Our sample-storage customers are replacing old freezers in hospital and university stores, and we want our own product for them.
We need an upright, floor-standing ultra-low-temperature freezer for racked biological samples.

1. Volume and cost: 1,500 a year, at a works cost of no more than €4,500 each.
2. Cold: hold any set temperature from −50 to −80 °C in a 30 °C room. Refrigerants must have a warming potential below 150.
3. Contents: 24 existing racks, each 140 mm wide, 560 mm deep and 280 mm high, six side by side on four levels, with up to 40 kg a level. Every rack slides straight out. Taking one out must not expose the whole store to room air.
4. Space: a bay 1,350 mm wide between fixed columns, 1,200 mm deep and 2,200 mm high. The freezer must open far enough inside the bay, 90°, to draw any rack.
5. Moving: no more than 350 kg empty. Two people roll it out for service on a level floor, and it stays put when opened.
6. Opening: one gloved hand opens and closes it with no more than 100 N, even with frost on the seal. It can be opened again one minute after closing. It locks with a key.
7. Power: 230 V, 50 Hz, from a 10 A outlet through a detachable lead to an IEC 60320 C14 inlet.
8. Alarm: it warns of wrong temperature, an open door and mains failure, and keeps warning for 48 hours without mains. A volt-free contact feeds the building's 24 V alarm line.
9. Probes: two ways into the chamber for the customer's own probe leads, with plugs up to 25 mm across.
10. Cleaning: surfaces take water and 70% ethanol. Loose interior fittings and any air filter come out without tools.

---

**1. What the racks and the bay leave for insulation**

Six racks take 840 mm. The liner is 900 × 1,310 mm inside and 660 mm deep, which leaves room for shelf rails and inner doors. The walls are 105 mm thick, so the cabinet is 1,110 mm wide. The back is 210 mm thick and also holds the cold pipes.

At −80 °C in a 30 °C room, foam alone leaks 0.022 × 110 × (5.2/0.105 + 1.4/0.21) ≈ 136 W. Six vacuum panels, 20 mm thick and 4 m² in all, should take about 30 W off that. Foam walls of about 140 mm would do the same. They add 35 mm to each side and to the door, and with the door open the freezer would then need about 1,405 mm of a 1,350 mm bay. The panels earn their share of the cost aim; the rest of the insulation is poured polyurethane.

**2. The rim where cold steel would meet warm steel**

If the 1 mm outer steel ran on to the liner, the rim would leak 50 × 0.001 × 4.84/0.105 × 110 ≈ 250 W, more than all the walls. A 3 mm polycarbonate frame joins them instead and leaks about 3 W. Its mitred bars are extruded, because both the cabinet and the door need about 5 m of constant section. A 6 mm copper loop of warm liquid propane runs behind the face to keep off dew.

**3. Two refrigerants, because one cannot span 110 °C**

Ethane boils cold enough at a workable pressure, but its critical point is 32 °C, so room air cannot condense it dependably. Propane condenses easily but would boil at a deep vacuum. So propane cools a plate exchanger, and ethane condenses there. Both have a very low warming potential.

The ethane boils in 10 mm copper tube on 0.5 mm aluminium sheets outside the liner. Evaporator shelves inside would frost over and could not be taken out for cleaning. Estimated cooling is 180 W. A 5-litre tank gives the ethane room when it stands warm, and a 25 bar switch stops the cold compressor.

**4. Four levels behind two inner doors**

Three shelves and the liner's bottom make four levels, with at least 317 mm clear under the shelf edges and 303 mm at the clips. Two stainless inner doors close half the chamber each. Each lifts off its pins, and the shelves then draw out.

Shelves are 1.2 mm stainless with two roll-formed stiffeners. At 40 kg, ignoring the sheet's edges, the stiffener crowns see 392 × 872/8 ÷ (10.8 × 2 × 41) ≈ 48 MPa. The 30 mm side rims see 196 × 534/8 ÷ 180 ≈ 73 MPa. A clip loaded at its tip puts 98 × 30/23.5 ≈ 125 N on its hook, at worst 125 × 7.4/5.7 ≈ 162 MPa at the root.

**5. Squeezing 9.7 m of gasket with one hand**

Two hollow silicone gaskets seal the door, 14 mm high in an 11 mm gap. Their load is estimated at up to 0.22 N/mm. The latch holds about half: 0.22 × 9,664 × 0.506 ≈ 1,080 N. A plain handle would ask all of that of the hand.

A lever therefore turns a cam through 60°, and a track in the cam draws the door in over a 16 mm roller on the cabinet. The track ends in a dwell, so the gaskets cannot turn the lever back. Its inner wall pushes the door off the seal as the lever rises, which breaks frost.

The cam is milled from 7075 aluminium, since its track carries the roller. The lever is a bent 15 × 20 mm aluminium bar: 100 N at the hand gives 21,700/750 ≈ 29 MPa where it leaves the cam.

**6. Letting air back in after closing**

Warm air shut in the chamber shrinks. Each kPa presses the door with 0.95 × 1.36 × 1,000 ≈ 1,300 N. A sprung valve at the back opens at about 0.1 kPa. Four small holes lead to it through a heated tube, so that ice does not close the way.

**7. A machine base that rolls**

Both compressors stand low, on a welded base of box section and 2 mm sheet. With 160 kg of samples the freezer weighs 473 kg. On a level floor that is about 118 kg a castor, against a rating of 200 kg. If one castor lifts, two at opposite corners may carry about 236 kg each, so the samples must come out before it crosses a step. The front castors swivel and brake; the rear ones are fixed. Room air enters at the front, passes filter and condenser, and leaves through the rear grille. Stand-offs keep 50 mm free behind.

**8. What 1,500 a year pays for**

- Cabinet, liner and base sheets are laser-cut and folded. Press tools for panels this large would weigh on the cost aim.
- The rear grille and the slotted rails are punched, because they are mostly repeated holes.
- Shelf clips, at 18,000 a year, are formed from strip.
- Frames, gaskets and hinge leaves are extruded and cut.
- The latch cover and controller housing are moulded in ABS, which gives bosses and screw wells in one piece. This asks for 1° of draft and even 2.5 mm walls.
- Refrigerant lines are bent copper tube.
- Bought: compressors, exchanger, vessels, castors, inner hinges, lock, vacuum panels, relays, power supply, battery and filter.

**9. Order of assembly**

1. Weld and paint the base; fit castors, machines, electrical parts, lines and front cover.
2. Weld sides, back and roof; bond in panels and tapped backings.
3. Weld the liner; fit spreaders, evaporator and cold lines; slide it into the shell.
4. Add front frame and floor, then pour the foam.
5. Bolt the cabinet to the base with eight M8 screws. Four return bends join the refrigerant lines below the floor.
6. Fit hood, grille and side covers, then rails, shelves and inner doors.
7. Foam the outer door, add hinges, latch and controller, hang it and press in the gaskets.

**10. Check against the brief**

- Volume and cost: not costed; a priced parts list must be set against €4,500 before release. Panels cut without press tools, and bought machines, serve the aim.
- −50 to −80 °C: to be tested. Both the leak and the 180 W are estimates.
- Refrigerants: met; propane and ethane are both below 10, against 150. Both burn, so charges and spark sources must be checked against IEC 61010-2-011.
- Racks: met. 840 mm passes the 857 mm between the magnet catches and the inner doors' hinge leaves at 90°; 280 mm fits under the 303 mm at the clips; 560 mm stands on a 594 mm shelf.
- Load of 40 kg a level: met by the sums in 4, all below the steel's yield of about 210 MPa. The bottom level rests on foam.
- Exposure: met; one inner door stays shut.
- Bay: met. 1,194 mm wide shut; 1,301 mm between the columns as the door swings to 90°, with the raised lever about 225 mm further out in the aisle; 1,083 mm deep over key caps and stand-offs, lever down; 1,966 mm high.
- Mass: met, 313 kg.
- Rolling: to be tested. At 2% resistance a full freezer needs 0.02 × 473 × 9.81 ≈ 93 N.
- Staying put: to be tested. Brakes and rolling resistance should hold about 115 N against 96 N at the lever, which is a thin margin. Should they slip, the rear castors need brakes too.
- Hand force: to be tested. Estimates are 30 to 96 N to close and 50 N to open. The margin to 100 N is small, so gasket stiffness must be measured on the first extrusion.
- Reopening after one minute: to be tested. At 0.1 kPa the valve's four 3.5 mm holes pass only about 18 litres a minute; the vacuum left must be worked out, and a valve with wider holes bought if the lever needs over 100 N.
- Key lock: met; its tongue blocks the cam.
- Power: the C14 inlet is met, and the rated 1,600 W draws 1,600/230 = 7.0 A at a power factor of 1, but 10 A at 0.7, so the compressors' power factor must be had from their makers. Their starting current on a 10 A outlet is to be tested.
- Alarm signals and contact: to be tested. A chamber probe, a door contact and a three-pole terminal are wired in; the warnings themselves rest on the controller, whose buzzer, display and alarm relay are not in the model yet.
- 48 hours without mains: to be tested. The 7 Ah battery allows 146 mA, so the controller must switch off the 5 W vent heater, which alone takes 417 mA.
- Probe ways: met, two of 28 mm bore.
- Cleaning: met for the fittings; inner doors, shelves, clips and filter come out by hand. The stainless steel takes ethanol; the paint, polycarbonate frames and ABS covers are to be tested with it. The filter lifts out only with the outer door open, which is the price of putting it right in front of the condenser.

design.py (build123d, millimetres) builds the pieces and their assembly, and ends with product, the parts list, where each made piece names the folder of its shop programs. Part 1 of 4:

FILE: design.py
import math
from build123d import *

# Cabinet: y from the sealing face, heights from MID
WIDTH, HEIGHT, CAB_H, DEPTH = 1110, 1966, 1520, 870
MID = HEIGHT - CAB_H / 2
WALL, LINER_D, LINER_R = 105, 660, 12
OPEN_W, OPEN_H = WIDTH - 2 * WALL, CAB_H - 2 * WALL
SKIN, LAP, FRAME_T, FRAME_LEG = 1, 20, 3, 15
BACKING, HINGE_BACKING, BOLT_PITCH = (60, 100, 8), (60, 200, 8), 30  # tapped plates behind the skins
WALL_PANEL, ROOF_PANEL = (700, 1100, 20), (850, 560, 20)  # vacuum panels
PORT_D, SLEEVE_D, PLUG_D, REAR_PORT = 28, 32, 36, (391, 620)
SIDE_PORT = (560, -596)  # second access port, low in the right wall
RELIEF, RELIEF_PITCH = (347, -619), 20
RELIEF_D, RELIEF_BORE, RELIEF_CUP, RELIEF_W, RELIEF_GAP, WOOL_L = 20, 17, 14, 30, 5, 30
RELIEF_SLEEVE, HEATER_AT, LEAD_HOLE = (28, 25), 26, (5, 165)
VALVE_D, VALVE_PLUG, POPPET_D, VALVE_LIFT = 21, 12, 13, 3
CEILING_RIVETS, FRONT_RIVET, CEILING_SLOT_X, CEILING_SLOT_Y = [(290 * k, 460) for k in (-1, 0, 1)], (0, 30), 395, (75, 300)
PROBE, PROBE_D, CONDUIT, CONDUIT_OUT = (500, 220), 4, (12, 10), (420, 720)  # on the right wall (y, z); its conduit leaves the floor
STAND_OFF, STAND_OFF_T, STAND_OFF_X = 50, 1.5, 400
LOOM, GROMMET_D = (200, 760), 25  # leads leave the cabinet's floor
FOOT_X, FOOT_Y = 484, (360, 780)  # cabinet on base
# Shelving
THIN = 1.2  # shelves, rails and clips
SLOT_PITCH, SLOTS, SLOT = 23.5, 48, (24, 2.5)
SHELF_W, SHELF_D, SHELF_Y, SHELF_RIM, SHELF_EDGE, SHELF_HOLE_X = 872, 594, 349, 30, 12, 426
SHELF_Z = [5 + 14 * SLOT_PITCH * k for k in (1, 0, -1)]
STIFFENER_Y = (-180, 60)
RAIL_W, RAIL_L, RAIL_GAP, RAIL_X, RAIL_Y = 36, 1200, 10, 393, 100
RAIL_Z = SHELF_Z[1] - 2 * THIN + SLOT[1] / 2 - SLOT_PITCH / 2
RAIL_SCREW = SLOT_PITCH * (SLOTS + 1) / 2
CLIP_W, CLIP_TONGUE, CLIP_REACH = 30, 23.6, 28
CLIP_EYE, SHELF_PIN = (7, 14), (4, 8)  # a pin under the shelf drops into the eye (size, from the rail) of each rear clip
SHELF_PINS = [(s * RAIL_X, LINER_D - RAIL_GAP - THIN - CLIP_EYE[1] - SHELF_Y) for s in (-1, 1)]
# Inner doors
SWING = 105
INNER_W, INNER_H, INNER_T, INNER_LIP, INNER_Y, INNER_Z = 876, 636, 20, 10, 13, 328
KNUCKLE, FLAG_LEAF, FLAG_Z, FLAG_HOLES, FLAG_DOOR, FLAG_WALL = 9, 25, 260, (7, 18), 11, 17
FLAG_PIN = 8  # shorter than the room above each door
INNER_AXIS = (OPEN_W / 2 - KNUCKLE / 2, INNER_Y - 1)
PULL_T, PULL_H, PULL_OUT, PULL_GRIP, PULL_RIVET, CATCH_SCREW = 1.5, 60, 25, 46, 18, 18
CATCH_Y = INNER_Y + INNER_T + PULL_T
# Outer door, as it stands when shut
GASKET_W, GASKET_H, GASKET_RIBS, GROOVES = 51, 14, 4, (27.5, 79.5)
SQUEEZE, GASKET_T = 3, 0.8
DOOR_BACK, DOOR_FRONT = SQUEEZE - GASKET_H, -116
DOOR_T = DOOR_BACK - FRAME_T - DOOR_FRONT
HINGE_OUT, HINGE_Z, HINGE_D, LEAF_H, PIN_D, BUSH_D = 27, 620, 24, 50, 12, 14
LEAF_T, LEAF_BOLTS, PIN_SEAT, PIN_L = 10, 60, 40, 90
HINGE_X = WIDTH / 2 + HINGE_OUT
CABLE_OUT, CABLE_IN = (-50, -725), (-425, 30)  # through the door's hinge edge (y, z) and front (x, z)
# Latch: the cam's frame has x to the rear, y up and z toward the cabinet
PIVOT, KEEPER_Y, THROW = (-55, 30), 35, 60
CAM_R, CAM_T, CAM_EDGE = 116, 25, 42
HUB_R, TAIL_R, ROLLER_D, TRACK_DEEP = 50, 86, 16, 13
DWELL, DRAW, FLARE, PUSH_FROM, PUSH_OFF = 9, (46, 3.2), (62, 13), 24, 6  # the track, in degrees from the locked end and mm outward
STOP_R, STOP_AT, STOP_D, DETENT_R = 65, -28, 10, 40
PIVOT_D, CAM_BORE, POST_D, ROLLER_L = 16, 18, 10, 10
SHIM_T, PLATE_T, LATCH_BOLTS = 3, 6, (104, 209)
KEEPER_T, KEEPER_H, KEEPER_BOLTS = 8, 56, 23
CAM_X = -WIDTH / 2 - SHIM_T - PLATE_T - 1
TRACK_R = math.hypot(KEEPER_Y - PIVOT[0], PIVOT[1])
LEVER_T, LEVER_W, LEVER_R, LEVER_SCREWS = 15, 20, 28, (-25, 10)
LEVER = [(36, 22), (36, -133), (-85, -145), (-85, -278)]
BOX_W, BOX_H, BOX_T, BOX_Z, COVER_END, MOULD_T = 350, 320, 44, 124, 88, 2.5
BOX_X = -WIDTH / 2 - BOX_T - 1 + BOX_W / 2
COVER_SCREWS = [(125, 100), (125, 235), (75, 235)]
BOX_SCREWS = [(x, y) for x in (-105, 145) for y in (-130, 130)]
BOX_POSTS = [(-74, 0), (74, 0)]
LOCK_UP, LOCK_Z = 48, BOX_T - MOULD_T - 0.5  # the lock's seat: above the pivot, before the door
LOCK = (CAM_X - CAM_T / 2 - BOX_X, PIVOT[1] + LOCK_UP - BOX_Z)
BOARD, BOARD_GAP, BOARD_HOLES = (120, 110, 1.6), 7, [(x, y) for x in (-54, 54) for y in (-49, 49)]
KEYS, DISPLAY_Y, BUZZER, WINDOW = [(18 * k, -32) for k in range(-2, 3)], 18, (-44, 34), (106, 1.5)
BOARD_Z, TAPE = BOX_T - MOULD_T - BOARD_GAP - BOARD[2], 0.1
# Base: heights from the floor
CASTOR_H, CASTOR_X, WHEEL_D, TRAIL, FRONT_CASTOR_Y, REAR_CASTOR_Y = 92, 478, 75, 26, -70, 770
PEDAL_THROW, PEDAL_CAM = 30, [(3, -60), (6.2, -23), (4.6, 2), (5.9, 18), (6, 25), (5.8, 32), (6.6, 44), (3, 85)]  # two seats and the crest between them (mm, degrees)
BRAKE_T, BRAKE_W, BRAKE_SLOPE, BRAKE_GAP, BRAKE_BEAD, BRAKE_SHOE = 0.8, 56, 30, 6.1, 2.2, (17, 10.4)  # the castor's brake leaf; gap and shoe are from the pedal's axis
CROWN_Z, BRAKE_RIVETS = -13, [(x, -29) for x in (-16, 16)]  # the leaf is riveted under the fork's crown
COVER_H, COVER_RIM, BASE_TOP = 342, 28, HEIGHT - CAB_H
BASE_T, GRILLE_T, BEAM, CROSS = 2, 1.5, (120, 30, 3), (40, 30, 2)
DECK_Z, BASE_END = CASTOR_H + BEAM[1] + BASE_T, DEPTH - GRILLE_T
BASE_X, CASTOR_SLEEVE = WIDTH / 2 - SKIN, 20
BEAM_X, BEAM_FRONT = BASE_X - BASE_T - BEAM[0] / 2, DOOR_FRONT + 3
HATCH, SIDE_SCREWS = (110, 780, 130, 416), [(y, z) for y in (60, 830) for z in (145, 420)]  # a compressor passes through either side (y, y, z, z)
CROSS_Y = (-10, 460, BASE_END - CROSS[0] / 2)
PANEL_SCREWS = [(x, z) for x in (-535, 535) for z in (170, 400)]
FILTER, FILTER_GRIP = (320, 302, 12), 156
ENTRY, ENTRY_H = (60, 220), 85  # the door cable's way into the right side (y, z)
VENT, VENT_PITCH, VENT_COUNT, VENT_AT = (50, 8), (60, 14), (11, 20), (-185, 283)
# Cascade in a room at 32 C: 0.46 g/s of ethane boils at -97 C and takes 180 W, against 150 W that leak in;
# past the desuperheater it gives 240 W to 1.06 g/s of propane, which boils at -32 C and can take 310 W
UNIT_L, CONDENSER, AIR_SEAL, SEAL_SQUEEZE = 450, (300, 290), (12, 6), 0.3
UNIT, UNIT_BOLTS = (0, BASE_T + AIR_SEAL[1] * (1 - SEAL_SQUEEZE) + UNIT_L / 2), (350, 390)
COMPRESSOR, COMPRESSOR_FEET = (-320, 250), (188, 138)
EXCHANGER, SEPARATOR, DESUPERHEATER, WARM_POT, TANK = (-100, 640), (-260, 560), (-65, 500), (70, 640), (-410, 600)
COIL_D, GAS_D, LIQUID_D, CAPILLARY_D, TUBE_T, LINE_R, LAGGING_D = 10, 8, 6, 2, 0.8, 25, 46
WARM_BORE, COLD_BORE, BLEED_BORE = 0.6, 0.5, 0.8  # of the capillaries
SOCKET, MOUTH_Z, LINE_Z, POT_PORT = 10, 370, 405, 24
UNIT_PORTS = {"liquid": (140, -100), "suction": (140, 210), "charge": (140, 80)}
COMPRESSOR_PORTS = {"suction": (0, 40), "discharge": (60, 0), "oil": (36, -40), "tank": (-60, 10), "charge": (-36, -40)}
EXCHANGER_PORTS = {"cold in": (-75, 0), "cold out": (-25, 0), "warm in": (25, 0), "warm out": (75, 0)}
DESUPERHEATER_PORTS = {"in": (-95, 0), "out": (-45, 0)}
POT_PORTS = {"left": (-POT_PORT, 0), "right": (POT_PORT, 0), "front": (0, -POT_PORT), "rear": (0, POT_PORT)}
# Four soft tails hang from the cabinet; once it is bolted down, a return bend joins each to the line beside it
JOINT_Z, BEND_SPAN, BEND_DROP, DRIER_L = 220, 60, 45, 90
RETURN_TAIL, CAPILLARY_TAIL, LOOP_IN, LOOP_OUT = (-260, 780), (-185, 780), (440, 70), (440, 460)
LOOP_INSET, SUCTION_TURN = 40, (480, 540)  # the warm loop behind the sealing face; the far corner of the warm suction line
# Evaporator, on aluminium sheets that spread its cold over three walls and the ceiling
SPREADER_T, SPREADER_Y, SPREADER_Z, CEILING_SPREADER = 0.5, 70, (-566, 550), (880, 590)
COIL_TOP, COIL_PITCH, COIL_LOOPS, COIL_FRONT, COIL_KICK = 507, 115, 4, 140, 15
CEILING_PASSES, CEILING_PITCH, CEILING_X, FEED_Y, COLD_POT, COLD_POT_L, RETURN_TOP = 6, 96, 400, 740, (-330, 740), 160, 450
COLD_POT_D, DRIER_D = 40, 19
# Electrical box
HOOD, HOOD_AT = (250, 278, 130), 290
HOOD_Y = BASE_END - HOOD[1] / 2
HOOD_SCREWS = [(HOOD_AT + s * (HOOD[0] / 2 + 10), y) for s in (-1, 1) for y in (700, 830)]
GLAND_Y, HOOD_GROMMETS = BASE_END - HOOD[1] + 2 * SKIN, (-75, 0, 75)  # for the mains, the door cable, and sensors and battery
GLAND_SCREWS = [(HOOD_AT + s * 38, GLAND_Y - 14) for s in (-1, 1)]
BATTERY, BATTERY_AT, SUPPLY_AT, RELAYS = (65, 151, 94), (385, 250), (295, 640), [(300, 710), (300, 770)]
BLOCKS, FUSE_AT = [*[(385, y) for y in (635, 710, 785)], (205, 760)], (300, 310)
EARTH, GRILLE_EARTH, FLOOR_EARTH, HOOD_EARTH = (340, 812), (290, 180), (330, 720), (385, 835)
INLET, INLET_CUT = (340, 205), (27.5, 47.5)  # it takes an angled plug
BATTERY_SWITCH, ALARM_TERMINAL, SNAP_CUT = (245, 215), (200, 215), (19.2, 13)
STRAP_SCREW, SUPPLY_SCREW, RELAY_SCREW, BLOCK_SCREW = BATTERY[1] / 2 + 11, 27.5, 23.8, 24

X, Y, Z, BOTH = Vector(1, 0, 0), Vector(0, 1, 0), Vector(0, 0, 1), (-1, 1)
ON, UNDER, CUT = (Align.CENTER, Align.CENTER, Align.MIN), (Align.CENTER, Align.CENTER, Align.MAX), Mode.SUBTRACT


def at(point, way=Z):
    """A place whose z points along way, with its y up if way is level."""
    return Location(Plane(point, x_dir=X if abs(way.Z) > 0.9 else Z.cross(way), z_dir=way))


def polar(r, degrees):
    return Vector(r, 0).rotate(Axis.Z, degrees)


def block(x0, x1, y0, y1, z0, z1, mode=Mode.ADD):
    with Locations(((x0 + x1) / 2, (y0 + y1) / 2, (z0 + z1) / 2)):
        Box(abs(x1 - x0), abs(y1 - y0), abs(z1 - z0), mode=mode)


def rod(d, z0, z1, places=((0, 0),), mode=Mode.ADD):
    with Locations(*places), Locations((0, 0, (z0 + z1) / 2)):
        Cylinder(d / 2, abs(z1 - z0), mode=mode)


def pierce(d, places, reach=4):
    rod(d, -reach, reach, places, CUT)


def circles(part, z, r):
    return part.edges().filter_by(GeomType.CIRCLE).filter_by(lambda e: abs(e.arc_center.Z - z) < 0.01 and abs(e.radius - r) < 0.01)


def hexagon(flats, z0, z1, mode=Mode.ADD):
    add(Pos(0, 0, min(z0, z1)) * Solid.extrude(Face(Wire.make_polygon([polar(flats / 3 ** 0.5, 60 * k) for k in range(6)])), Z * abs(z1 - z0)), mode=mode)


def bent(points, t, y0, y1, r=None):
    """Sheet bent to a section in x, z: the points follow one face, the metal lies to their left."""
    p = [Vector(*q) for q in points]
    n = [Z.cross(b - a).normalized() for a, b in zip(p, p[1:])]
    q = [c + (a + b) * (t / (1 + a.dot(b))) for c, a, b in zip(p, n[:1] + n, n + n[-1:])]
    with BuildPart() as sheet:
        with BuildSketch(Plane.XZ.offset(-y0)) as section:
            Polygon(*p, *q[::-1], align=None)
            for k in range(1, len(p) - 1):
                outside, inside = (p[k], q[k]) if n[k - 1].cross(n[k]).Z > 0 else (q[k], p[k])
                fillet(section.vertices().sort_by_distance(inside)[0], r or t)
                fillet(section.vertices().sort_by_distance(outside)[0], (r or t) + t)
        extrude(amount=y1 - y0, dir=Y)
    return sheet.part


def pan(w, d, t, walls, lips=(0, 0, 0, 0)):
    """A folded pan. Walls toward +x, +y, -x, -y (negative: folded down); lips turn in (negative: out)."""
    edge = (w / 2, d / 2) * 2
    flat = [e - 2 * t * bool(h) for e, h in zip(edge, walls)]
    with BuildPart() as sheet:
        block(-flat[2], flat[0], -flat[3], flat[1], 0, t)
        for k, (e, wall, lip) in enumerate(zip(edge, walls, lips)):
            if not wall:
                continue
            h, beside = abs(wall), ((k - 1) % 4, (k + 1) % 4)
            a, b = (flat[j] for j in beside)
            ear_a, ear_b = (flat[j] + 0.85 * t * (walls[j] * wall > 0) for j in beside)  # ears close the corners
            lip_a, lip_b = (edge[j] - 2 * h if k % 2 and lips[j] > 0 else flat[j] for j in beside)  # lips stop short for the punch
            with Locations(Rot(0, 0, 90 * k) * (Pos() if wall > 0 else Pos(0, 0, t) * Rot(180, 0, 0))):
                add(bent([(e - 3 * t, 0), (e, 0), (e, 3 * t)], t, -a, b))
                block(e - t, e, -ear_a, ear_b, 2 * t, h - 2 * t * bool(lip))
                if lip:
                    top = h if lip > 0 else h - t
                    add(bent([(e, h - 3 * t), (e, top), (e - lip, top)], t, -lip_a, lip_b))
    return sheet.part


def mitred(outline, length, holes=(), r=0):
    """A profile along x with both ends at 45 degrees; its y runs in from the frame's outer edge."""
    with BuildPart() as bar:
        with BuildSketch(Plane.YZ) as section:
            Polygon(*outline, align=None)
            if r:
                fillet(section.vertices().group_by(Axis.Y)[0], r)
            for hole in holes:
                Polygon(*hole, align=None, mode=CUT)
        extrude(amount=length / 2, both=True)
        for s in BOTH:
            split(bisect_by=Plane((s * length / 2, 0, 0), z_dir=(-s, -1, 0)))
    return bar.part


def pipe(points, d, r, wall=TUBE_T):
    with BuildPart() as tube:
        with BuildLine() as path:
            FilletPolyline(*points, radius=r)
        with BuildSketch(Plane(points[0], z_dir=Vector(points[1]) - Vector(points[0]))):
            Circle(d / 2)
            if wall:
                Circle(d / 2 - wall, mode=CUT)
        sweep(path=path.wire())
    return tube.part


def tube(d, bore, length):
    with BuildPart() as part:
        rod(d, 0, length)
        rod(bore, 0, length, mode=CUT)
    return part.part


def slab(w, d, t, holes=(), hole_d=0):
    with BuildPart() as part:
        Box(w, d, t, align=ON)
        if holes:
            rod(hole_d, 0, t, holes, CUT)
    return part.part


# Places in the cabinet, from the middle of its sealing face
CAB = Pos(0, 0, MID)
SIDE_Y, SIDE_D = (FRAME_T + DEPTH - SKIN) / 2, DEPTH - SKIN - FRAME_T
PAIR = [(s * BOLT_PITCH / 2, 0) for s in BOTH]
LEAF_Z = LEAF_H / 2 + 0.5
CAB_HINGES = [at((WIDTH / 2 - SKIN, LEAF_BOLTS, s * HINGE_Z - LEAF_Z), -X) for s in BOTH]
CAB_BACKINGS = [at((SKIN - WIDTH / 2, KEEPER_Y + KEEPER_BOLTS, 0), X) * Rot(0, 0, 90),
                *[at((s * FOOT_X, y, SKIN - CAB_H / 2)) * Rot(0, 0, 90) for s in BOTH for y in FOOT_Y]]
WALL_PANELS = [*[at((s * (WIDTH / 2 - SKIN), 480, 0), -X * s) for s in BOTH], at((0, DEPTH - SKIN, 0), -Y)]
ROOF_PANELS = [at((0, 400, s * (CAB_H / 2 - SKIN)), -Z * s) for s in BOTH]
RAILS = [*[at((s * RAIL_X, LINER_D, RAIL_Z), -Y) for s in BOTH], *[at((s * OPEN_W / 2, RAIL_Y, RAIL_Z), -X * s) for s in BOTH]]
RAIL_FIXINGS = [rail * Pos(0, s * RAIL_SCREW) for rail in RAILS for s in BOTH]
CLIPS = [rail * at((0, z - 2 * THIN - RAIL_Z, RAIL_GAP + THIN), Y) * Rot(0, 0, 90) for z in SHELF_Z for rail in RAILS]
FLAGS = [s * INNER_Z + k * FLAG_Z for s in (1, -1) for k in BOTH]
FLAG_FIXINGS = [at((OPEN_W / 2, INNER_AXIS[1] + FLAG_WALL, z - dz), -X) for z in FLAGS for dz in FLAG_HOLES]
CATCHES = [at((-OPEN_W / 2, CATCH_Y + 7, s * INNER_Z), X) for s in (1, -1)]
CATCH_FIXINGS = [catch * Pos(0, s * CATCH_SCREW) for catch in CATCHES for s in BOTH]
REAR_SLEEVE, SIDE_SLEEVE = at((REAR_PORT[0], LINER_D + SKIN, REAR_PORT[1]), Y), at((OPEN_W / 2 + SKIN, *SIDE_PORT), X)
REAR_WALL, SIDE_WALL = DEPTH - LINER_D - SKIN, WALL - SKIN
RELIEF_L = REAR_WALL - VALVE_PLUG - RELIEF_GAP
RELIEF_AT = at((RELIEF[0], LINER_D + SKIN, RELIEF[1]), Y)
PROBE_AT = at((OPEN_W / 2, *PROBE), -X)
CONDUIT_PATH = [(x, y, PROBE[1]) for x, y in ((OPEN_W / 2 + SKIN, PROBE[0]), (OPEN_W / 2 + 45, PROBE[0]), (OPEN_W / 2 + 45, CONDUIT_OUT[1]), CONDUIT_OUT)] + [(*CONDUIT_OUT, -CAB_H / 2 - 15)]
REED_AT = (-300, (CAB_H - WALL) / 2)  # door contact behind the frame


def ring(y, way):
    """Places of a frame's top and bottom bars, then of its two uprights."""
    return [Location(Plane(Y * y - inward * size / 2, x_dir=inward.cross(way), z_dir=way)) for inward, size in ((-Z, CAB_H), (Z, CAB_H), (X, WIDTH), (-X, WIDTH))]


# Shell: galvanised sheet, spot welded at its laps
def side_wall(hand, holes):
    with BuildPart() as wall:
        add(pan(SIDE_D, CAB_H - 2 * SKIN, SKIN, (LAP,) * 4))
        for d, y, z in holes:
            pierce(d, [(hand * (y - SIDE_Y), z)])
    return wall.part


def make_left_wall():
    return side_wall(1, [(17, KEEPER_Y, 0), *[(9, KEEPER_Y + KEEPER_BOLTS, dz) for dz, _ in PAIR]])


def make_right_wall():
    return side_wall(-1, [(9, LEAF_BOLTS + dy, s * HINGE_Z - LEAF_Z) for dy, _ in PAIR for s in BOTH] + [(SLEEVE_D + 0.2, *SIDE_PORT)])


def clear_laps(w, d, sides):
    """Shortens flanges so that they pass between those of the side walls."""
    for s in BOTH:
        for k in sides:
            block(s * w / 2, s * (w / 2 - LAP - 1), k * d / 2, k * (d / 2 - 2 * SKIN), 0, LAP, CUT)


LID_D, LID_Y = DEPTH - FRAME_T, (DEPTH + FRAME_T) / 2


def make_roof():
    with BuildPart() as roof:
        add(pan(WIDTH, LID_D, SKIN, (0, LAP, 0, 0)))
        clear_laps(WIDTH, LID_D, [1])
    return roof.part


def make_floor():
    with BuildPart() as floor:
        add(pan(WIDTH, LID_D, SKIN, (0, 0, 0, LAP)))
        clear_laps(WIDTH, LID_D, [-1])
        pierce(9, [(s * FOOT_X, y + dy - LID_Y) for s in BOTH for y in FOOT_Y for dy, _ in PAIR])
        for d, tails in ((30, (RETURN_TAIL, CAPILLARY_TAIL)), (16, (LOOP_IN, LOOP_OUT, CONDUIT_OUT))):
            pierce(d, [(x, y - LID_Y) for x, y in tails])
        pierce(GROMMET_D, [(LOOM[0], LOOM[1] - LID_Y)])
        pierce(4, [(FLOOR_EARTH[0], FLOOR_EARTH[1] - LID_Y)])
    return floor.part


def make_back():
    with BuildPart() as back:
        add(pan(WIDTH, CAB_H - 2 * SKIN, SKIN, (0, LAP, 0, LAP)))
        clear_laps(WIDTH, CAB_H - 2 * SKIN, BOTH)
        pierce(SLEEVE_D + 0.2, [REAR_PORT])
        pierce(RELIEF_SLEEVE[0] + 0.2, [RELIEF])
    return back.part


def make_stand_off():  # keeps the grille off the wall
    top = STAND_OFF - STAND_OFF_T
    return bent([(-65, 0), (-40, 0), (-40, top), (40, top), (40, 0), (65, 0)], STAND_OFF_T, -25, 25)


def make_backing():
    return slab(*BACKING, PAIR, 8)


def make_hinge_backing():
    return slab(*HINGE_BACKING, PAIR, 8)


def frame_section():
    """The thermal break: one leg lies behind the shell's flange, the other round the liner. Its mitres are welded and dressed flush."""
    legs = [p for u in (WALL - SKIN, LAP + 1.5 + FRAME_T) for p in ((u, FRAME_T), (u, FRAME_T + FRAME_LEG), (u - FRAME_T, FRAME_T + FRAME_LEG), (u - FRAME_T, FRAME_T))]
    return [(0, 0), (WALL, 0), (WALL, FRAME_T), *legs, (0, FRAME_T)]


def make_frame_rail():
    return mitred(frame_section(), WIDTH)


def make_frame_stile():
    return mitred(frame_section(), CAB_H)


# Liner: stainless, TIG welded at its corners
LINER = at((0, LINER_D + SKIN, 0), -Y)


def make_liner():
    half, deep = OPEN_W / 2 + SKIN, LINER_D + SKIN - FRAME_T
    with BuildPart() as liner:
        add(bent([(-half, deep), (-half, 0), (half, 0), (half, deep)], SKIN, -OPEN_H / 2, OPEN_H / 2, LINER_R))
        pierce(6, [LINER.inverse() * p for p in RAIL_FIXINGS])
        pierce(5.4, [LINER.inverse() * p for p in FLAG_FIXINGS + CATCH_FIXINGS])
        pierce(PORT_D, [LINER.inverse() * p for p in (REAR_SLEEVE, SIDE_SLEEVE)])
        pierce(CONDUIT[1], [LINER.inverse() * PROBE_AT])
        pierce(5, [(RELIEF[0] + (k - 1.5) * RELIEF_PITCH, RELIEF[1]) for k in range(4)])
    return liner.part


def liner_plan(height, more=0, front=FRAME_T):
    with BuildPart() as plan:
        block(-OPEN_W / 2 - SKIN - more, OPEN_W / 2 + SKIN + more, front, LINER_D + SKIN + more, 0, height)
        fillet(plan.edges().filter_by(Axis.Z).group_by(Axis.Y)[-1], LINER_R + SKIN + more)
    return plan.part


def make_liner_bottom():
    return liner_plan(SKIN)


def make_liner_ceiling():  # the spreader shuts its slots against the foam
    with BuildPart() as ceiling:
        add(liner_plan(SKIN))
        pierce(3.3, [FRONT_RIVET, *CEILING_RIVETS])
        with BuildSketch(), Locations(*[(s * CEILING_SLOT_X, y) for s in BOTH for y in CEILING_SLOT_Y]):
            SlotOverall(20, 10)
        extrude(amount=SKIN, mode=CUT)
    return ceiling.part


def make_wall_spreader():
    half, deep = OPEN_W / 2 + SKIN + SPREADER_T, LINER_D + SKIN - SPREADER_Y
    with BuildPart() as spreader:
        add(bent([(-half, deep), (-half, -SPREADER_T), (half, -SPREADER_T), (half, deep)], SPREADER_T, *SPREADER_Z, LINER_R + SKIN))
        pierce(CONDUIT[0] + 8, [LINER.inverse() * PROBE_AT])
    return spreader.part


CEILING_SPREADER_AT = Pos(0, LINER_D - 10 - CEILING_SPREADER[1] / 2, OPEN_H / 2 + SKIN)


def make_ceiling_spreader():
    return slab(*CEILING_SPREADER, SPREADER_T, [(x, y - CEILING_SPREADER_AT.position.Y) for x, y in CEILING_RIVETS], 3.3)


def make_rear_sleeve():
    return tube(SLEEVE_D, PORT_D, REAR_WALL)


def make_side_sleeve():
    return tube(SLEEVE_D, PORT_D, SIDE_WALL)


def make_port_plug():  # 5% over its bore: it shrinks 2.5% more than the sleeve when cold
    with BuildPart() as plug:
        rod(PLUG_D, 0, 3)
        fillet(plug.edges().group_by(Axis.Z)[-1], 2)
        rod(PORT_D + 1.4, -20, 0)
        chamfer(plug.edges().group_by(Axis.Z)[0], 1.5)
        rod(PORT_D - 5, -20, 0, mode=CUT)
    return plug.part


def relief_outside():
    with BuildPart() as body:
        with BuildSketch():
            SlotCenterToCenter(3 * RELIEF_PITCH, RELIEF_W + 8)
        extrude(amount=2)
        with BuildSketch():
            SlotCenterToCenter(3 * RELIEF_PITCH, RELIEF_W)
        extrude(amount=RELIEF_CUP, taper=1.5)
        with Locations((0, 0, RELIEF_CUP)):
            Cone(RELIEF_SLEEVE[1] / 2 - 0.05, RELIEF_SLEEVE[1] / 2 - 0.2, 10, align=ON)
        fillet(body.edges().filter_by_position(Axis.Z, 1.9, 2.1).filter_by(lambda e: abs(e.center().Y) < RELIEF_W / 2 + 1 and e.bounding_box().size.Y < RELIEF_W + 1), 1)
    return body.part


def make_relief_body():  # gathers the four holes into the heated tube
    with BuildPart() as body:
        add(relief_outside())
        with BuildSketch():
            SlotCenterToCenter(3 * RELIEF_PITCH, RELIEF_W - 4)
        extrude(amount=RELIEF_CUP - 2, taper=1.5, mode=CUT)
        fillet(body.edges().filter_by_position(Axis.Z, RELIEF_CUP - 2.1, RELIEF_CUP - 1.9), 1)
        with Locations((0, 0, RELIEF_CUP - 2)):
            Cone(RELIEF_D / 2 + 0.15, RELIEF_D / 2 + 0.3, 12, align=ON, mode=CUT)
    return body.part


def make_relief_sleeve():  # valve, tube and heater draw out of it to the rear
    with BuildPart() as sleeve:
        add(Pos(0, 0, RELIEF_CUP) * tube(*RELIEF_SLEEVE, REAR_WALL - RELIEF_CUP))
        pierce(LEAD_HOLE[0], [at((RELIEF_SLEEVE[1] / 2, 0, LEAD_HOLE[1]), X)])
    return sleeve.part


def make_relief_tube():  # its end warms the cup and the four holes
    return tube(RELIEF_D, RELIEF_BORE, RELIEF_L)


def make_copper_wool():
    with BuildPart() as wool:
        rod(RELIEF_BORE + 0.04, 0, WOOL_L)
        rod(4, 0, WOOL_L, [(0, 0), *[polar(5.5, 60 * k) for k in range(6)]], CUT)
    return wool.part


def make_relief_valve():
    with BuildPart() as valve:
        rod(34, 0, 6)
        fillet(valve.edges().group_by(Axis.Z)[-1], 3)
        rod(VALVE_D, 2 - VALVE_PLUG, 0)
        rod(VALVE_D - 3, 2 - VALVE_PLUG, -2, mode=CUT)
        rod(POPPET_D, 1, 6, mode=CUT)
        rod(3.1, -2, 1, mode=CUT)
        rod(3.5, -2, 1, [polar(4.2, 90 * k) for k in range(4)], CUT)
    return valve.part


def make_relief_seal():
    with BuildPart() as seal:
        rod(RELIEF_SLEEVE[1] + 0.8, -VALVE_PLUG, 0)
        rod(RELIEF_BORE + 0.8, -2 * VALVE_PLUG, 0)
        rod(11, -2 * VALVE_PLUG, 0, mode=CUT)
        rod(VALVE_D, 2 - VALVE_PLUG, 0, mode=CUT)
    return seal.part


def make_relief_poppet():
    with BuildPart() as poppet:
        rod(POPPET_D, -3.5, -2)
        rod(3, -2, VALVE_LIFT + 1)
        rod(4.5, VALVE_LIFT + 1, VALVE_LIFT + 2)
    return poppet.part


def make_probe():  # it hangs in the air beside the shelves, and pulls out with its lead for calibration
    return pipe([(0, 0, -25), (0, 0, 10), (0, -80, 10)], PROBE_D, 6, 0)


def make_probe_bung():
    with BuildPart() as bung:
        rod(CONDUIT[1] + 4, 0, 2)
        rod(CONDUIT[1] + 0.6, -15, 0)
        rod(PROBE_D - 0.3, -15, 2, mode=CUT)
    return bung.part


def port(machine, offset):
    return machine[0] + offset[0], machine[1] + offset[1]


COIL_R = LINER_R + SKIN + SPREADER_T + COIL_D / 2
COIL_SIDE, COIL_BACK, COIL_ROOF = (face + SKIN + SPREADER_T + COIL_D / 2 for face in (OPEN_W / 2, LINER_D, OPEN_H / 2))
COUPLINGS = [(-COIL_SIDE - COIL_KICK, COIL_FRONT, COIL_TOP - (2 * k - 0.5) * COIL_PITCH) for k in range(COIL_LOOPS + 1)]


def coil_end(z, dz):
    """From a coupling, which stands clear of the liner, along the left wall to the back."""
    x = -COIL_SIDE - COIL_KICK
    return [(x, COIL_FRONT, z + dz), (x, COIL_FRONT, z), (-COIL_SIDE, COIL_FRONT + 4 * COIL_KICK, z), (-COIL_SIDE, COIL_BACK, z)]


def coil_turn(z):
    return [(COIL_SIDE, y, z - k * COIL_PITCH) for y, k in ((COIL_BACK, 0), (COIL_FRONT, 0), (COIL_FRONT, 1), (COIL_BACK, 1))]


def copper(d, path, bore=0, r=LINE_R):
    """A line as pipe() takes it."""
    return path, d, r, (d - bore) / 2 if bore else TUBE_T


def make_line(name):
    return pipe(*LINES[name])


def room(name):
    path, d, r, _ = LINES[name]
    return pipe(path, d + (0.1 if d > CAPILLARY_D else 1), r, 0)


# The cold capillary rises in the back wall, soldered along the return line, which it warms to -45 C. The evaporator crosses the ceiling
# and runs to and fro round three walls, down to the accumulator; it is in lengths that the bender takes
COIL_HALF, COIL_LAST = COIL_PITCH / 2, COUPLINGS[-1][2] - COIL_PITCH / 2
FEED_X, TAIL_Z, COLD_POT_Z = RETURN_TAIL[0] + (GAS_D + CAPILLARY_D) / 2, JOINT_Z - MID, COIL_LAST - COIL_HALF
CEILING_RUN = [(s * (-1) ** k * CEILING_X, COIL_FRONT + (CEILING_PASSES - 1 - k) * CEILING_PITCH) for k in range(CEILING_PASSES) for s in BOTH][1:-1]
LOOP_X, LOOP_Y, LOOP_Z = WIDTH / 2 - LOOP_INSET, FRAME_T + LIQUID_D / 2, CAB_H / 2 - LOOP_INSET
LINES = {
    "evaporator_inlet": copper(COIL_D, [*[(*p, COIL_ROOF) for p in ((FEED_X, FEED_Y - SOCKET), (FEED_X, CEILING_RUN[0][1]), *CEILING_RUN, COUPLINGS[0][:2])], COUPLINGS[0]], r=COIL_R),
    "evaporator_loop": copper(COIL_D, [*coil_end(-COIL_HALF, COIL_HALF), *coil_turn(-COIL_HALF), *coil_end(-3 * COIL_HALF, -COIL_HALF)[::-1]], r=COIL_R),
    "evaporator_outlet": copper(COIL_D, [*coil_end(COIL_LAST, COIL_HALF), *coil_turn(COIL_LAST), (COLD_POT[0], COIL_BACK, COIL_LAST - COIL_PITCH), (*COLD_POT, COIL_LAST - COIL_PITCH), (*COLD_POT, COLD_POT_Z)], r=COIL_R),
    "cold_return": copper(GAS_D, [(*COLD_POT, COLD_POT_Z + COLD_POT_L), (*COLD_POT, RETURN_TOP), (*RETURN_TAIL, RETURN_TOP), (*RETURN_TAIL, TAIL_Z)]),
    "cold_capillary": copper(CAPILLARY_D, [(*CAPILLARY_TAIL, TAIL_Z + DRIER_L), (*CAPILLARY_TAIL, -LOOP_Z), (FEED_X, RETURN_TAIL[1], -LOOP_Z), (FEED_X, RETURN_TAIL[1], COIL_ROOF), (FEED_X, FEED_Y, COIL_ROOF)], COLD_BORE),
    # liquid propane from the condenser keeps the face under the outer gasket above the dew point
    "frame_loop": copper(LIQUID_D, [(*LOOP_IN, TAIL_Z), (*LOOP_IN, -LOOP_Z), (LOOP_IN[0], LOOP_Y, -LOOP_Z), *[(i * LOOP_X, LOOP_Y, k * LOOP_Z) for i, k in ((1, -1), (1, 1), (-1, 1), (-1, -1))],
                                    (LOOP_IN[0] - 15, LOOP_Y, -LOOP_Z), (*LOOP_OUT, -LOOP_Z), (*LOOP_OUT, TAIL_Z)])}
LOOPS, REDUCER = [Pos(0, 0, z) for _, _, z in COUPLINGS[:-1]], at((FEED_X, FEED_Y, COIL_ROOF), -Y)


def make_coupling():
    return Pos(0, 0, -SOCKET) * tube(COIL_D + 2, COIL_D + 0.1, 2 * SOCKET)


def in_line(body, length, inlet, outlet, stub=False):
    """A spun copper vessel between two tube ends that lie length apart; it has a socket for each, or a stub for its inlet."""
    with BuildPart() as shell:
        rod(body, 2 * SOCKET, length - SOCKET)
        fillet(shell.edges().filter_by(GeomType.CIRCLE), body / 4)
        rod(inlet + 2 * (not stub), -SOCKET * (not stub), length / 2)
        rod(outlet + 2, length / 2, length + SOCKET)
        rod(inlet + 0.1, -SOCKET, 0, mode=CUT)
        rod(outlet + 0.1, length, length + SOCKET, mode=CUT)
        rod(0.8 * min(inlet, outlet), 0, length, mode=CUT)
    return shell.part


def backing_room(hinges, others):
    for place in hinges + others:
        add(place * slab(*(HINGE_BACKING if place in hinges else BACKING)), mode=CUT)
        rod(9, 0, BACKING[2] + 6, [place * Pos(*p) for p in PAIR], CUT)


def make_cabinet_foam():  # fills the walls; the laps along its edges are drawn clear, and the caps that keep it out of the threads as pockets
    with BuildPart() as foam:
        block(SKIN - WIDTH / 2, WIDTH / 2 - SKIN, FRAME_T, DEPTH - SKIN, SKIN - CAB_H / 2, CAB_H / 2 - SKIN)
        chamfer(foam.edges(), LAP + 3)
        add(Pos(0, 0, -OPEN_H / 2 - SKIN) * liner_plan(OPEN_H + 2 * SKIN), mode=CUT)
        add([place * bar for place, bar in zip(ring(0, Y), [make_frame_rail()] * 2 + [make_frame_stile()] * 2)], mode=CUT)
        add([p * slab(*WALL_PANEL) for p in WALL_PANELS] + [p * slab(*ROOF_PANEL) for p in ROOF_PANELS], mode=CUT)
        backing_room(CAB_HINGES, CAB_BACKINGS)
        rod(26, -10, 0, RAIL_FIXINGS, CUT)
        rod(10, -7, 0, FLAG_FIXINGS + CATCH_FIXINGS, CUT)
        rod(6, OPEN_H / 2, OPEN_H / 2 + 5, [FRONT_RIVET, *CEILING_RIVETS], CUT)
        rod(SLEEVE_D, 0, REAR_WALL, [REAR_SLEEVE, SIDE_SLEEVE], CUT)
        add(RELIEF_AT * relief_outside(), mode=CUT)
        rod(RELIEF_SLEEVE[0], RELIEF_CUP, REAR_WALL, [RELIEF_AT], CUT)
        add([pipe(CONDUIT_PATH, CONDUIT[0] + 0.1, LINE_R, 0), at((REED_AT[0], FRAME_T, REED_AT[1]), Y) * slab(30, 8, 8)], mode=CUT)
        rod(GROMMET_D + 8, 0, 4, [(*LOOM, SKIN - CAB_H / 2)], CUT)
        add([Pos(0, 0, SPREADER_Z[0]) * liner_plan(SPREADER_Z[1] - SPREADER_Z[0], SPREADER_T, SPREADER_Y), CEILING_SPREADER_AT * make_ceiling_spreader()], mode=CUT)
        loops = [(p * Pos(q)).position for p in LOOPS for q in LINES["evaporator_loop"][0][1:-1]]
        add(pipe([*LINES["evaporator_inlet"][0][:-1], *loops, *LINES["evaporator_outlet"][0][1:]], COIL_D + 0.6, COIL_R, 0), mode=CUT)
        add(pipe(LINES["frame_loop"][0], LIQUID_D + 0.6, LINE_R, 0), mode=CUT)
        for name in ("cold_return", "cold_capillary"):
            add(room(name), mode=CUT)
        rod(COIL_D + 2.6, -SOCKET, SOCKET, COUPLINGS, CUT)
        rod(COIL_D + 2.6, -SOCKET, 2 * SOCKET, [REDUCER], CUT)
        rod(COLD_POT_D + 0.6, -SOCKET, COLD_POT_L + SOCKET, [(*COLD_POT, COLD_POT_Z)], CUT)
    return foam.part.solids().sort_by(SortBy.VOLUME)[-1]


# Shelving
def make_rail():
    top = RAIL_GAP + THIN
    with BuildPart() as rail:
        add(bent([(RAIL_W / 2, 0), (RAIL_W / 2, top), (-RAIL_W / 2, top), (-RAIL_W / 2, 0)], THIN, -RAIL_L / 2, RAIL_L / 2))
        with BuildSketch(Plane.XY.offset(RAIL_GAP)):
            with GridLocations(0, SLOT_PITCH, 1, SLOTS):
                Rectangle(*SLOT)
            with GridLocations(0, 2 * RAIL_SCREW, 1, 2):
                Circle(2.75)
        extrude(amount=THIN, mode=CUT)
    return rail.part


def make_clip():
    """Hooked up behind one slot; its strut stands in the slot below."""
    with BuildPart() as clip:
        add(bent([(-2, -SLOT_PITCH), (3, -SLOT_PITCH), (CLIP_REACH + 3, THIN), (-THIN, THIN), (-THIN, 8)], THIN, -CLIP_W / 2, CLIP_W / 2))
        for s in BOTH:  # shoulders bear on the rail's face
            block(-3, 0, s * CLIP_TONGUE / 2, s * CLIP_W, -SLOT_PITCH, -THIN, CUT)
            block(-3, 2, s * CLIP_TONGUE / 2, s * CLIP_W, -THIN, 8, CUT)
        pierce(CLIP_EYE[0], [(CLIP_EYE[1], 0)], 2)
    return clip.part


def make_shelf():
    with BuildPart() as shelf:
        add(pan(SHELF_W, SHELF_D, THIN, (SHELF_RIM, SHELF_RIM, SHELF_RIM, -SHELF_EDGE)))
        pierce(3, [at((s * SHELF_HOLE_X, -SHELF_D / 2, THIN - SHELF_EDGE / 2), Y) for s in BOTH])
        pierce(SHELF_PIN[0], SHELF_PINS)
    return shelf.part


def make_stiffener():
    deep = SHELF_EDGE - 2 * THIN
    return bent([(-32, 0), (-16, 0), (-16, deep), (16, deep), (16, 0), (32, 0)], THIN, 4 - SHELF_W / 2, SHELF_W / 2 - 4)


# Inner doors: local x runs from the hinge to the free edge
def make_inner_door():
    with BuildPart() as door:
        add(pan(INNER_W, INNER_H, SKIN, (INNER_T,) * 4, (INNER_LIP,) * 4))
        pierce(3.3, [at((-INNER_W / 2, s * FLAG_Z + dz, FLAG_DOOR - 1), X) for s in BOTH for dz in FLAG_HOLES])
        pierce(3.3, [at((INNER_W / 2, s * PULL_RIVET, INNER_T / 2), X) for s in BOTH])
    return door.part


def make_pull():
    """A hook for a gloved finger in front; behind, the magnet's strike, which has to be ferritic."""
    with BuildPart() as pull:
        add(bent([(11.5, INNER_T + PULL_T), (0, INNER_T + PULL_T), (0, PULL_T - PULL_OUT), (-PULL_GRIP, PULL_T - PULL_OUT)], PULL_T, -PULL_H / 2, PULL_H / 2))
        fillet(pull.edges().filter_by(Axis.Z).group_by(Axis.X)[0], 5)
        pierce(3.3, [at((0, s * PULL_RIVET, INNER_T / 2), X) for s in BOTH])
    return pull.part


def make_flag_wall():  # the bought hinge is drilled for its screws and rivets
    with BuildPart() as leaf:
        rod(KNUCKLE, -25, 0)
        block(KNUCKLE / 2 - 2, KNUCKLE / 2, 0, FLAG_LEAF, -25, -0.5)
        rod(5, 0, FLAG_PIN)
        pierce(4.3, [at((KNUCKLE / 2, FLAG_WALL, -dz), X) for dz in FLAG_HOLES])
    return leaf.part


def make_flag_door():
    with BuildPart() as leaf:
        rod(KNUCKLE - 0.2, 0, 25)
        block(-KNUCKLE / 2, 2 - KNUCKLE / 2, 0, FLAG_LEAF, 0.5, 25)
        rod(5.1, 0, 25, mode=CUT)
        pierce(3.3, [at((-KNUCKLE / 2, FLAG_DOOR, dz), X) for dz in FLAG_HOLES])
    return leaf.part


def make_catch():
    with BuildPart() as catch:
        block(-6, 7, -25, 25, 0, 2)
        block(-7, 7, -12, 12, 0, 13)
        pierce(4.3, [(0, s * CATCH_SCREW) for s in BOTH])
    return catch.part


# Outer door
SKIN_AT = at((0, DOOR_FRONT, 0), Y)
LATCH_Y = -60
DOOR_HINGES = [at((WIDTH / 2 - SKIN, -LEAF_BOLTS, s * HINGE_Z + LEAF_Z), -X) for s in BOTH]
DOOR_BACKINGS = [at((SKIN - WIDTH / 2, LATCH_Y, PIVOT[1] + z), X) for z in LATCH_BOLTS]
DOOR_PANEL = at((130, DOOR_FRONT + SKIN, 0), Y)
DOOR_GROMMETS = [at((WIDTH / 2, *CABLE_OUT), -X), at((CABLE_IN[0], DOOR_FRONT, CABLE_IN[1]), Y)]
BOX_AT = at((BOX_X, DOOR_FRONT, BOX_Z), -Y)
LATCH_AT = at((CAM_X, *PIVOT), X)
MAGNET_AT = at((REED_AT[0], DOOR_BACK - FRAME_T, REED_AT[1]), -Y)
DOOR_SHEET = (WIDTH - 2 * (GROOVES[1] + 9), CAB_H - 2 * (GROOVES[1] + 9), 0.8)
DOOR_SHEET_AT = at((0, DOOR_BACK - FRAME_T, 0), -Y)


def make_door_skin():
    here = SKIN_AT.inverse()
    with BuildPart() as skin:
        add(pan(WIDTH, CAB_H, SKIN, (DOOR_T,) * 4))
        pierce(9, [here * place * Pos(*p) for place in DOOR_HINGES + DOOR_BACKINGS for p in PAIR])
        pierce(GROMMET_D, [here * p for p in DOOR_GROMMETS])
        pierce(5.4, [here * BOX_AT * Pos(*p) for p in BOX_SCREWS])
        pierce(14, [here * at((-WIDTH / 2, PIVOT[0], PIVOT[1] + DETENT_R), X)])
    return skin.part

def door_frame_section():
    face = [p for g in GROOVES for p in ((g - 2, 0), (g - 2, 2), (g - 4.5, 2), (g - 4.5, 8), (g + 4.5, 8), (g + 4.5, 2), (g + 2, 2), (g + 2, 0))]
    back = [p for g in GROOVES[::-1] for p in ((g + 7, FRAME_T), (g + 7, 10.5), (g - 7, 10.5), (g - 7, FRAME_T))]
    leg = [(SKIN + FRAME_T, FRAME_T), (SKIN + FRAME_T, FRAME_T + FRAME_LEG), (SKIN, FRAME_T + FRAME_LEG), (SKIN, FRAME_T)]
    return [(0, 0), *face, (WALL + 1, 0), (WALL + 1, FRAME_T), *back, *leg, (0, FRAME_T)]


def make_door_rail():
    return mitred(door_frame_section(), WIDTH)


def make_door_stile():
    return mitred(door_frame_section(), CAB_H)


def make_door_sheet():
    return slab(*DOOR_SHEET)


def gasket(groove, length):
    """Four hollow ribs on a barbed foot, 45 Shore A. Their walls fold as the latch draws the door in."""
    pitch, valley = (GASKET_W - GASKET_T) / GASKET_RIBS, 5 - GASKET_H
    ribs = [groove + (k - (GASKET_RIBS - 1) / 2) * pitch for k in range(GASKET_RIBS)]
    crests = [p for c in ribs for p in ((c - 2, -GASKET_H), (c + 2, -GASKET_H), (c + pitch / 2, valley))][:-1]
    half = [((pitch - GASKET_T) / 2, -1.6), ((pitch - GASKET_T) / 2, valley + GASKET_T), (2 - GASKET_T / 2, GASKET_T - GASKET_H)]
    foot = [(groove + u, v) for u, v in ((2, 0), (2, 2), (3, 2), (0.8, 7), (-0.8, 7), (-3, 2), (-2, 2), (-2, 0))]
    chambers = [[(c + s * u, v) for s in BOTH for u, v in half[::-s]] for c in ribs]
    return mitred([(groove - GASKET_W / 2, 0), (groove - GASKET_W / 2, valley), *crests, (groove + GASKET_W / 2, valley), (groove + GASKET_W / 2, 0), *foot], length, chambers, 2)


def make_outer_gasket_rail():
    return gasket(GROOVES[0], WIDTH)


def make_outer_gasket_stile():
    return gasket(GROOVES[0], CAB_H)


def make_inner_gasket_rail():
    return gasket(GROOVES[1], WIDTH)


def make_inner_gasket_stile():
    return gasket(GROOVES[1], CAB_H)


def make_door_foam():  # fills the door; it is drawn clear of the frame's ribs
    with BuildPart() as foam:
        block(SKIN - WIDTH / 2, WIDTH / 2 - SKIN, DOOR_FRONT + SKIN, DOOR_BACK - FRAME_T - FRAME_LEG, SKIN - CAB_H / 2, CAB_H / 2 - SKIN)
        chamfer(foam.edges().group_by(Axis.Y)[0], 2)
        add(DOOR_SHEET_AT * Pos(0, 0, DOOR_SHEET[2]) * slab(*DOOR_SHEET[:2], FRAME_LEG))
        add(DOOR_PANEL * slab(*WALL_PANEL), mode=CUT)
        backing_room(DOOR_HINGES, DOOR_BACKINGS)
        rod(GROMMET_D + 8, 0, 5, DOOR_GROMMETS, CUT)
        rod(10, -7, 0, [BOX_AT * Pos(*p) for p in BOX_SCREWS], CUT)
        rod(14, 0, 25, [LATCH_AT * Pos(0, DETENT_R)], CUT)
    return foam.part


def hinge_leaf(hand):
    """An aluminium extrusion: knuckle on the axis, leaf toward +y (cabinet) or -y (door)."""
    back, end = -HINGE_OUT, LEAF_BOLTS + BOLT_PITCH / 2 + 12
    with BuildPart() as leaf:
        with BuildSketch() as section:
            Polygon(*[(x, hand * y) for x, y in ((back, end), (back, 8), (-7, -7), (4, 8), (back + LEAF_T, 24), (back + LEAF_T, end))][::hand], align=None)
            Circle(HINGE_D / 2)
            fillet(section.vertices(), 3)
        extrude(amount=LEAF_H / 2, both=True)
        pierce(9, [at((back + LEAF_T / 2, hand * (LEAF_BOLTS + dy), 0), X) for dy, _ in PAIR], LEAF_T)
    return leaf.part


def make_cabinet_leaf():  # its bore is blind, so that the pin can't drop
    with BuildPart() as leaf:
        add(hinge_leaf(1))
        rod(PIN_D - 0.03, LEAF_H / 2 - PIN_SEAT, LEAF_H / 2, mode=CUT)
        with Locations((0, 0, LEAF_H / 2 - PIN_SEAT)):
            Cone(0, PIN_D / 2 - 0.1, 0.3 * PIN_D, align=UNDER, mode=CUT)
    return leaf.part


def make_door_leaf():
    with BuildPart() as leaf:
        add(hinge_leaf(-1))
        pierce(BUSH_D, [(0, 0)], LEAF_H)
    return leaf.part


# Latch
KEEPER_AT = math.degrees(math.atan2(-PIVOT[1], KEEPER_Y - PIVOT[0]))
MOUTH = PIVOT[1] + ROLLER_D / 2 + 1.5  # with the lever raised, the roller passes over this edge


def cam_outline():
    def across(along):
        return polar(along, THROW) + polar(MOUTH, THROW - 90)
    tip, tail = (math.sqrt(CAM_R ** 2 - CAM_EDGE ** 2), -CAM_EDGE), (-math.sqrt(TAIL_R ** 2 - CAM_EDGE ** 2), -CAM_EDGE)
    horn, throat, lobe = across(math.sqrt(CAM_R ** 2 - MOUTH ** 2)), across(TRACK_R - 6), polar(TRACK_R + 3, KEEPER_AT + THROW + 8)
    with BuildSketch() as outline:
        with BuildLine():
            RadiusArc(tip, horn, -CAM_R)
            Polyline(horn, throat, lobe, (0, HUB_R))
            RadiusArc((0, HUB_R), (-HUB_R, 0), -HUB_R)
            Line((-HUB_R, 0), (-TAIL_R, 0))
            RadiusArc((-TAIL_R, 0), tail, -TAIL_R)
            Line(tail, tip)
        make_face()
        fillet([outline.vertices().sort_by_distance(p)[0] for p in (X * -HUB_R, throat)], 8)
        fillet([outline.vertices().sort_by_distance(Vector(p))[0] for p in (tip, tail, horn, lobe)], 2)
    return outline.sketch


def cam_track():
    """The outer wall catches the roller, draws it in and dwells; as the lever rises, the inner wall pushes the door off its seal."""
    outer, inner = TRACK_R + ROLLER_D / 2 + 0.05, TRACK_R - ROLLER_D / 2 - 1
    with BuildSketch() as track:
        with BuildLine():
            dwell = CenterArc((0, 0), outer, KEEPER_AT - 0.3, DWELL)
            ramp = TangentArc(dwell @ 1, polar(outer + DRAW[1], KEEPER_AT + DRAW[0]), tangent=dwell % 1)
            flare = TangentArc(ramp @ 1, polar(outer + FLARE[1], KEEPER_AT + FLARE[0]), tangent=ramp % 1)
            wall = CenterArc((0, 0), inner, KEEPER_AT - 0.3, PUSH_FROM)
            push = TangentArc(wall @ 1, polar(inner + 1 + PUSH_OFF, KEEPER_AT + THROW), tangent=wall % 1)
            past = push @ 1 + push % 1 * 22
            Polyline(push @ 1, past, past + polar(20, KEEPER_AT + THROW), flare @ 1)
            TangentArc(dwell @ 0, wall @ 0, tangent=-(dwell % 0))
        make_face()
    return track.sketch


def cam_seat():
    with BuildSketch() as seat, Locations((LEVER[0][0], -CAM_EDGE)):
        SlotCenterToCenter(2 * (CAM_EDGE + LEVER[0][1] + 1), LEVER_T + 0.6, rotation=90)
    return seat.sketch


def cam_stop():
    play = math.degrees(0.2 / STOP_R)
    with BuildSketch() as stop:
        SlotArc(Edge.make_circle(STOP_R, start_angle=STOP_AT + play, end_angle=STOP_AT + THROW - play), STOP_D + 0.4)
    return stop.sketch


DIMPLES, DIMPLE_D, DIMPLE_PILOT = [polar(DETENT_R, 90), polar(DETENT_R, 90 + THROW)], 7.2, (3, 4)


def make_cam():
    with BuildPart() as cam:
        extrude(cam_outline(), -CAM_T)
        for pocket, deep in ((cam_track(), TRACK_DEEP), (cam_stop(), TRACK_DEEP), (cam_seat(), LEVER_W)):
            extrude(pocket, deep, dir=-Z, mode=CUT)
        rod(CAM_BORE, -CAM_T, 0, mode=CUT)
        rod(6.6, -CAM_T, 0, [(LEVER[0][0], y) for y in LEVER_SCREWS], CUT)
        with Locations(*DIMPLES):
            CounterSinkHole(DIMPLE_PILOT[0] / 2, DIMPLE_D / 2, DIMPLE_PILOT[1], 90)
    return cam.part


def make_lever():
    with BuildPart() as lever:
        with BuildLine() as path:
            FilletPolyline(*LEVER, radius=LEVER_R)
        with BuildSketch(Plane(LEVER[0], x_dir=X, z_dir=-Y)):
            RectangleRounded(LEVER_T, LEVER_W, 2)
        sweep(path=path.wire())
        pierce(6, [(LEVER[0][0], y) for y in LEVER_SCREWS], LEVER_W)
    return lever.part


LATCH_HOLES = [(LATCH_Y - PIVOT[0] + dy, z) for z in LATCH_BOLTS for dy, _ in PAIR]
INSET = MOULD_T + 1  # the plate's edge backs the cover's walls against a knock
PLATE_BOX = (DOOR_FRONT + INSET - PIVOT[0], COVER_END - INSET - PIVOT[0], BOX_Z - BOX_H / 2 + INSET - PIVOT[1], BOX_Z + BOX_H / 2 - INSET - PIVOT[1])


def make_latch_plate():
    with BuildPart() as plate:
        block(*PLATE_BOX, 0, PLATE_T)
        block(KEEPER_Y - PIVOT[0] - 18, PLATE_BOX[1], PLATE_BOX[2], KEEPER_H / 2 + 4 - PIVOT[1], 0, PLATE_T, CUT)  # the keeper passes here
        fillet(plate.edges().filter_by(Axis.Z), 5)
        for d, places in ((PIVOT_D, [(0, 0)]), (STOP_D - 0.03, [polar(STOP_R, STOP_AT)]), (12, [(0, DETENT_R)]), (9, LATCH_HOLES)):
            rod(d, 0, PLATE_T, places, CUT)
        with Locations(*[(*p, PLATE_T) for p in COVER_SCREWS]):
            CounterSinkHole(2.25, 4.2, counter_sink_angle=90)
    return plate.part


def make_latch_shim():  # holds the plate clear of the cabinet's side, and carries the lock on its flange
    seat, axis = DOOR_FRONT - LOCK_Z - PIVOT[0], -PLATE_T - 1 - CAM_T / 2
    with BuildPart() as shim:
        block(PLATE_BOX[0], DOOR_BACK - FRAME_T - 2 - PIVOT[0], *PLATE_BOX[2:], 0, SHIM_T)
        add(bent([(seat + SHIM_T, axis - 15), (seat + SHIM_T, 0), (PLATE_BOX[0], 0)], SHIM_T, LOCK_UP - 80, LOCK_UP + 60))
        block(seat + 16, seat + 27, 0, LOCK_UP + 12, 0, SHIM_T, CUT)  # the tongue swings through
        for d, places in ((34, [(0, 0)]), (14, [(0, DETENT_R)]), (9, LATCH_HOLES)):
            pierce(d, places)
        with BuildSketch(Plane(at((seat, LOCK_UP, axis), X).position, x_dir=Y, z_dir=X)):  # cam lock 19, two flats
            Circle(9.6)
            Rectangle(20, 16.2, mode=Mode.INTERSECT)
        extrude(amount=SHIM_T, mode=CUT)
    return shim.part


# Pins: steps as (diameter, length) from the small end, grooves as (diameter, width, distance of the far flank from that end)
JOURNAL, CLIP_GROOVE, RING_GROOVE = CAM_T + 2.2, (12, 1.35, 4), (9.2, 1.1, 2.3)  # for DIN 6799 12 and DIN 7993 A10
PIVOT_STEPS = [(PIVOT_D - 0.04, CLIP_GROOVE[2] + JOURNAL + PLATE_T), (24, 2)]
POST_STEPS = [(POST_D - 0.04, RING_GROOVE[2] + ROLLER_L + 0.2), (POST_D + 0.03, KEEPER_T), (15, 0.8)]
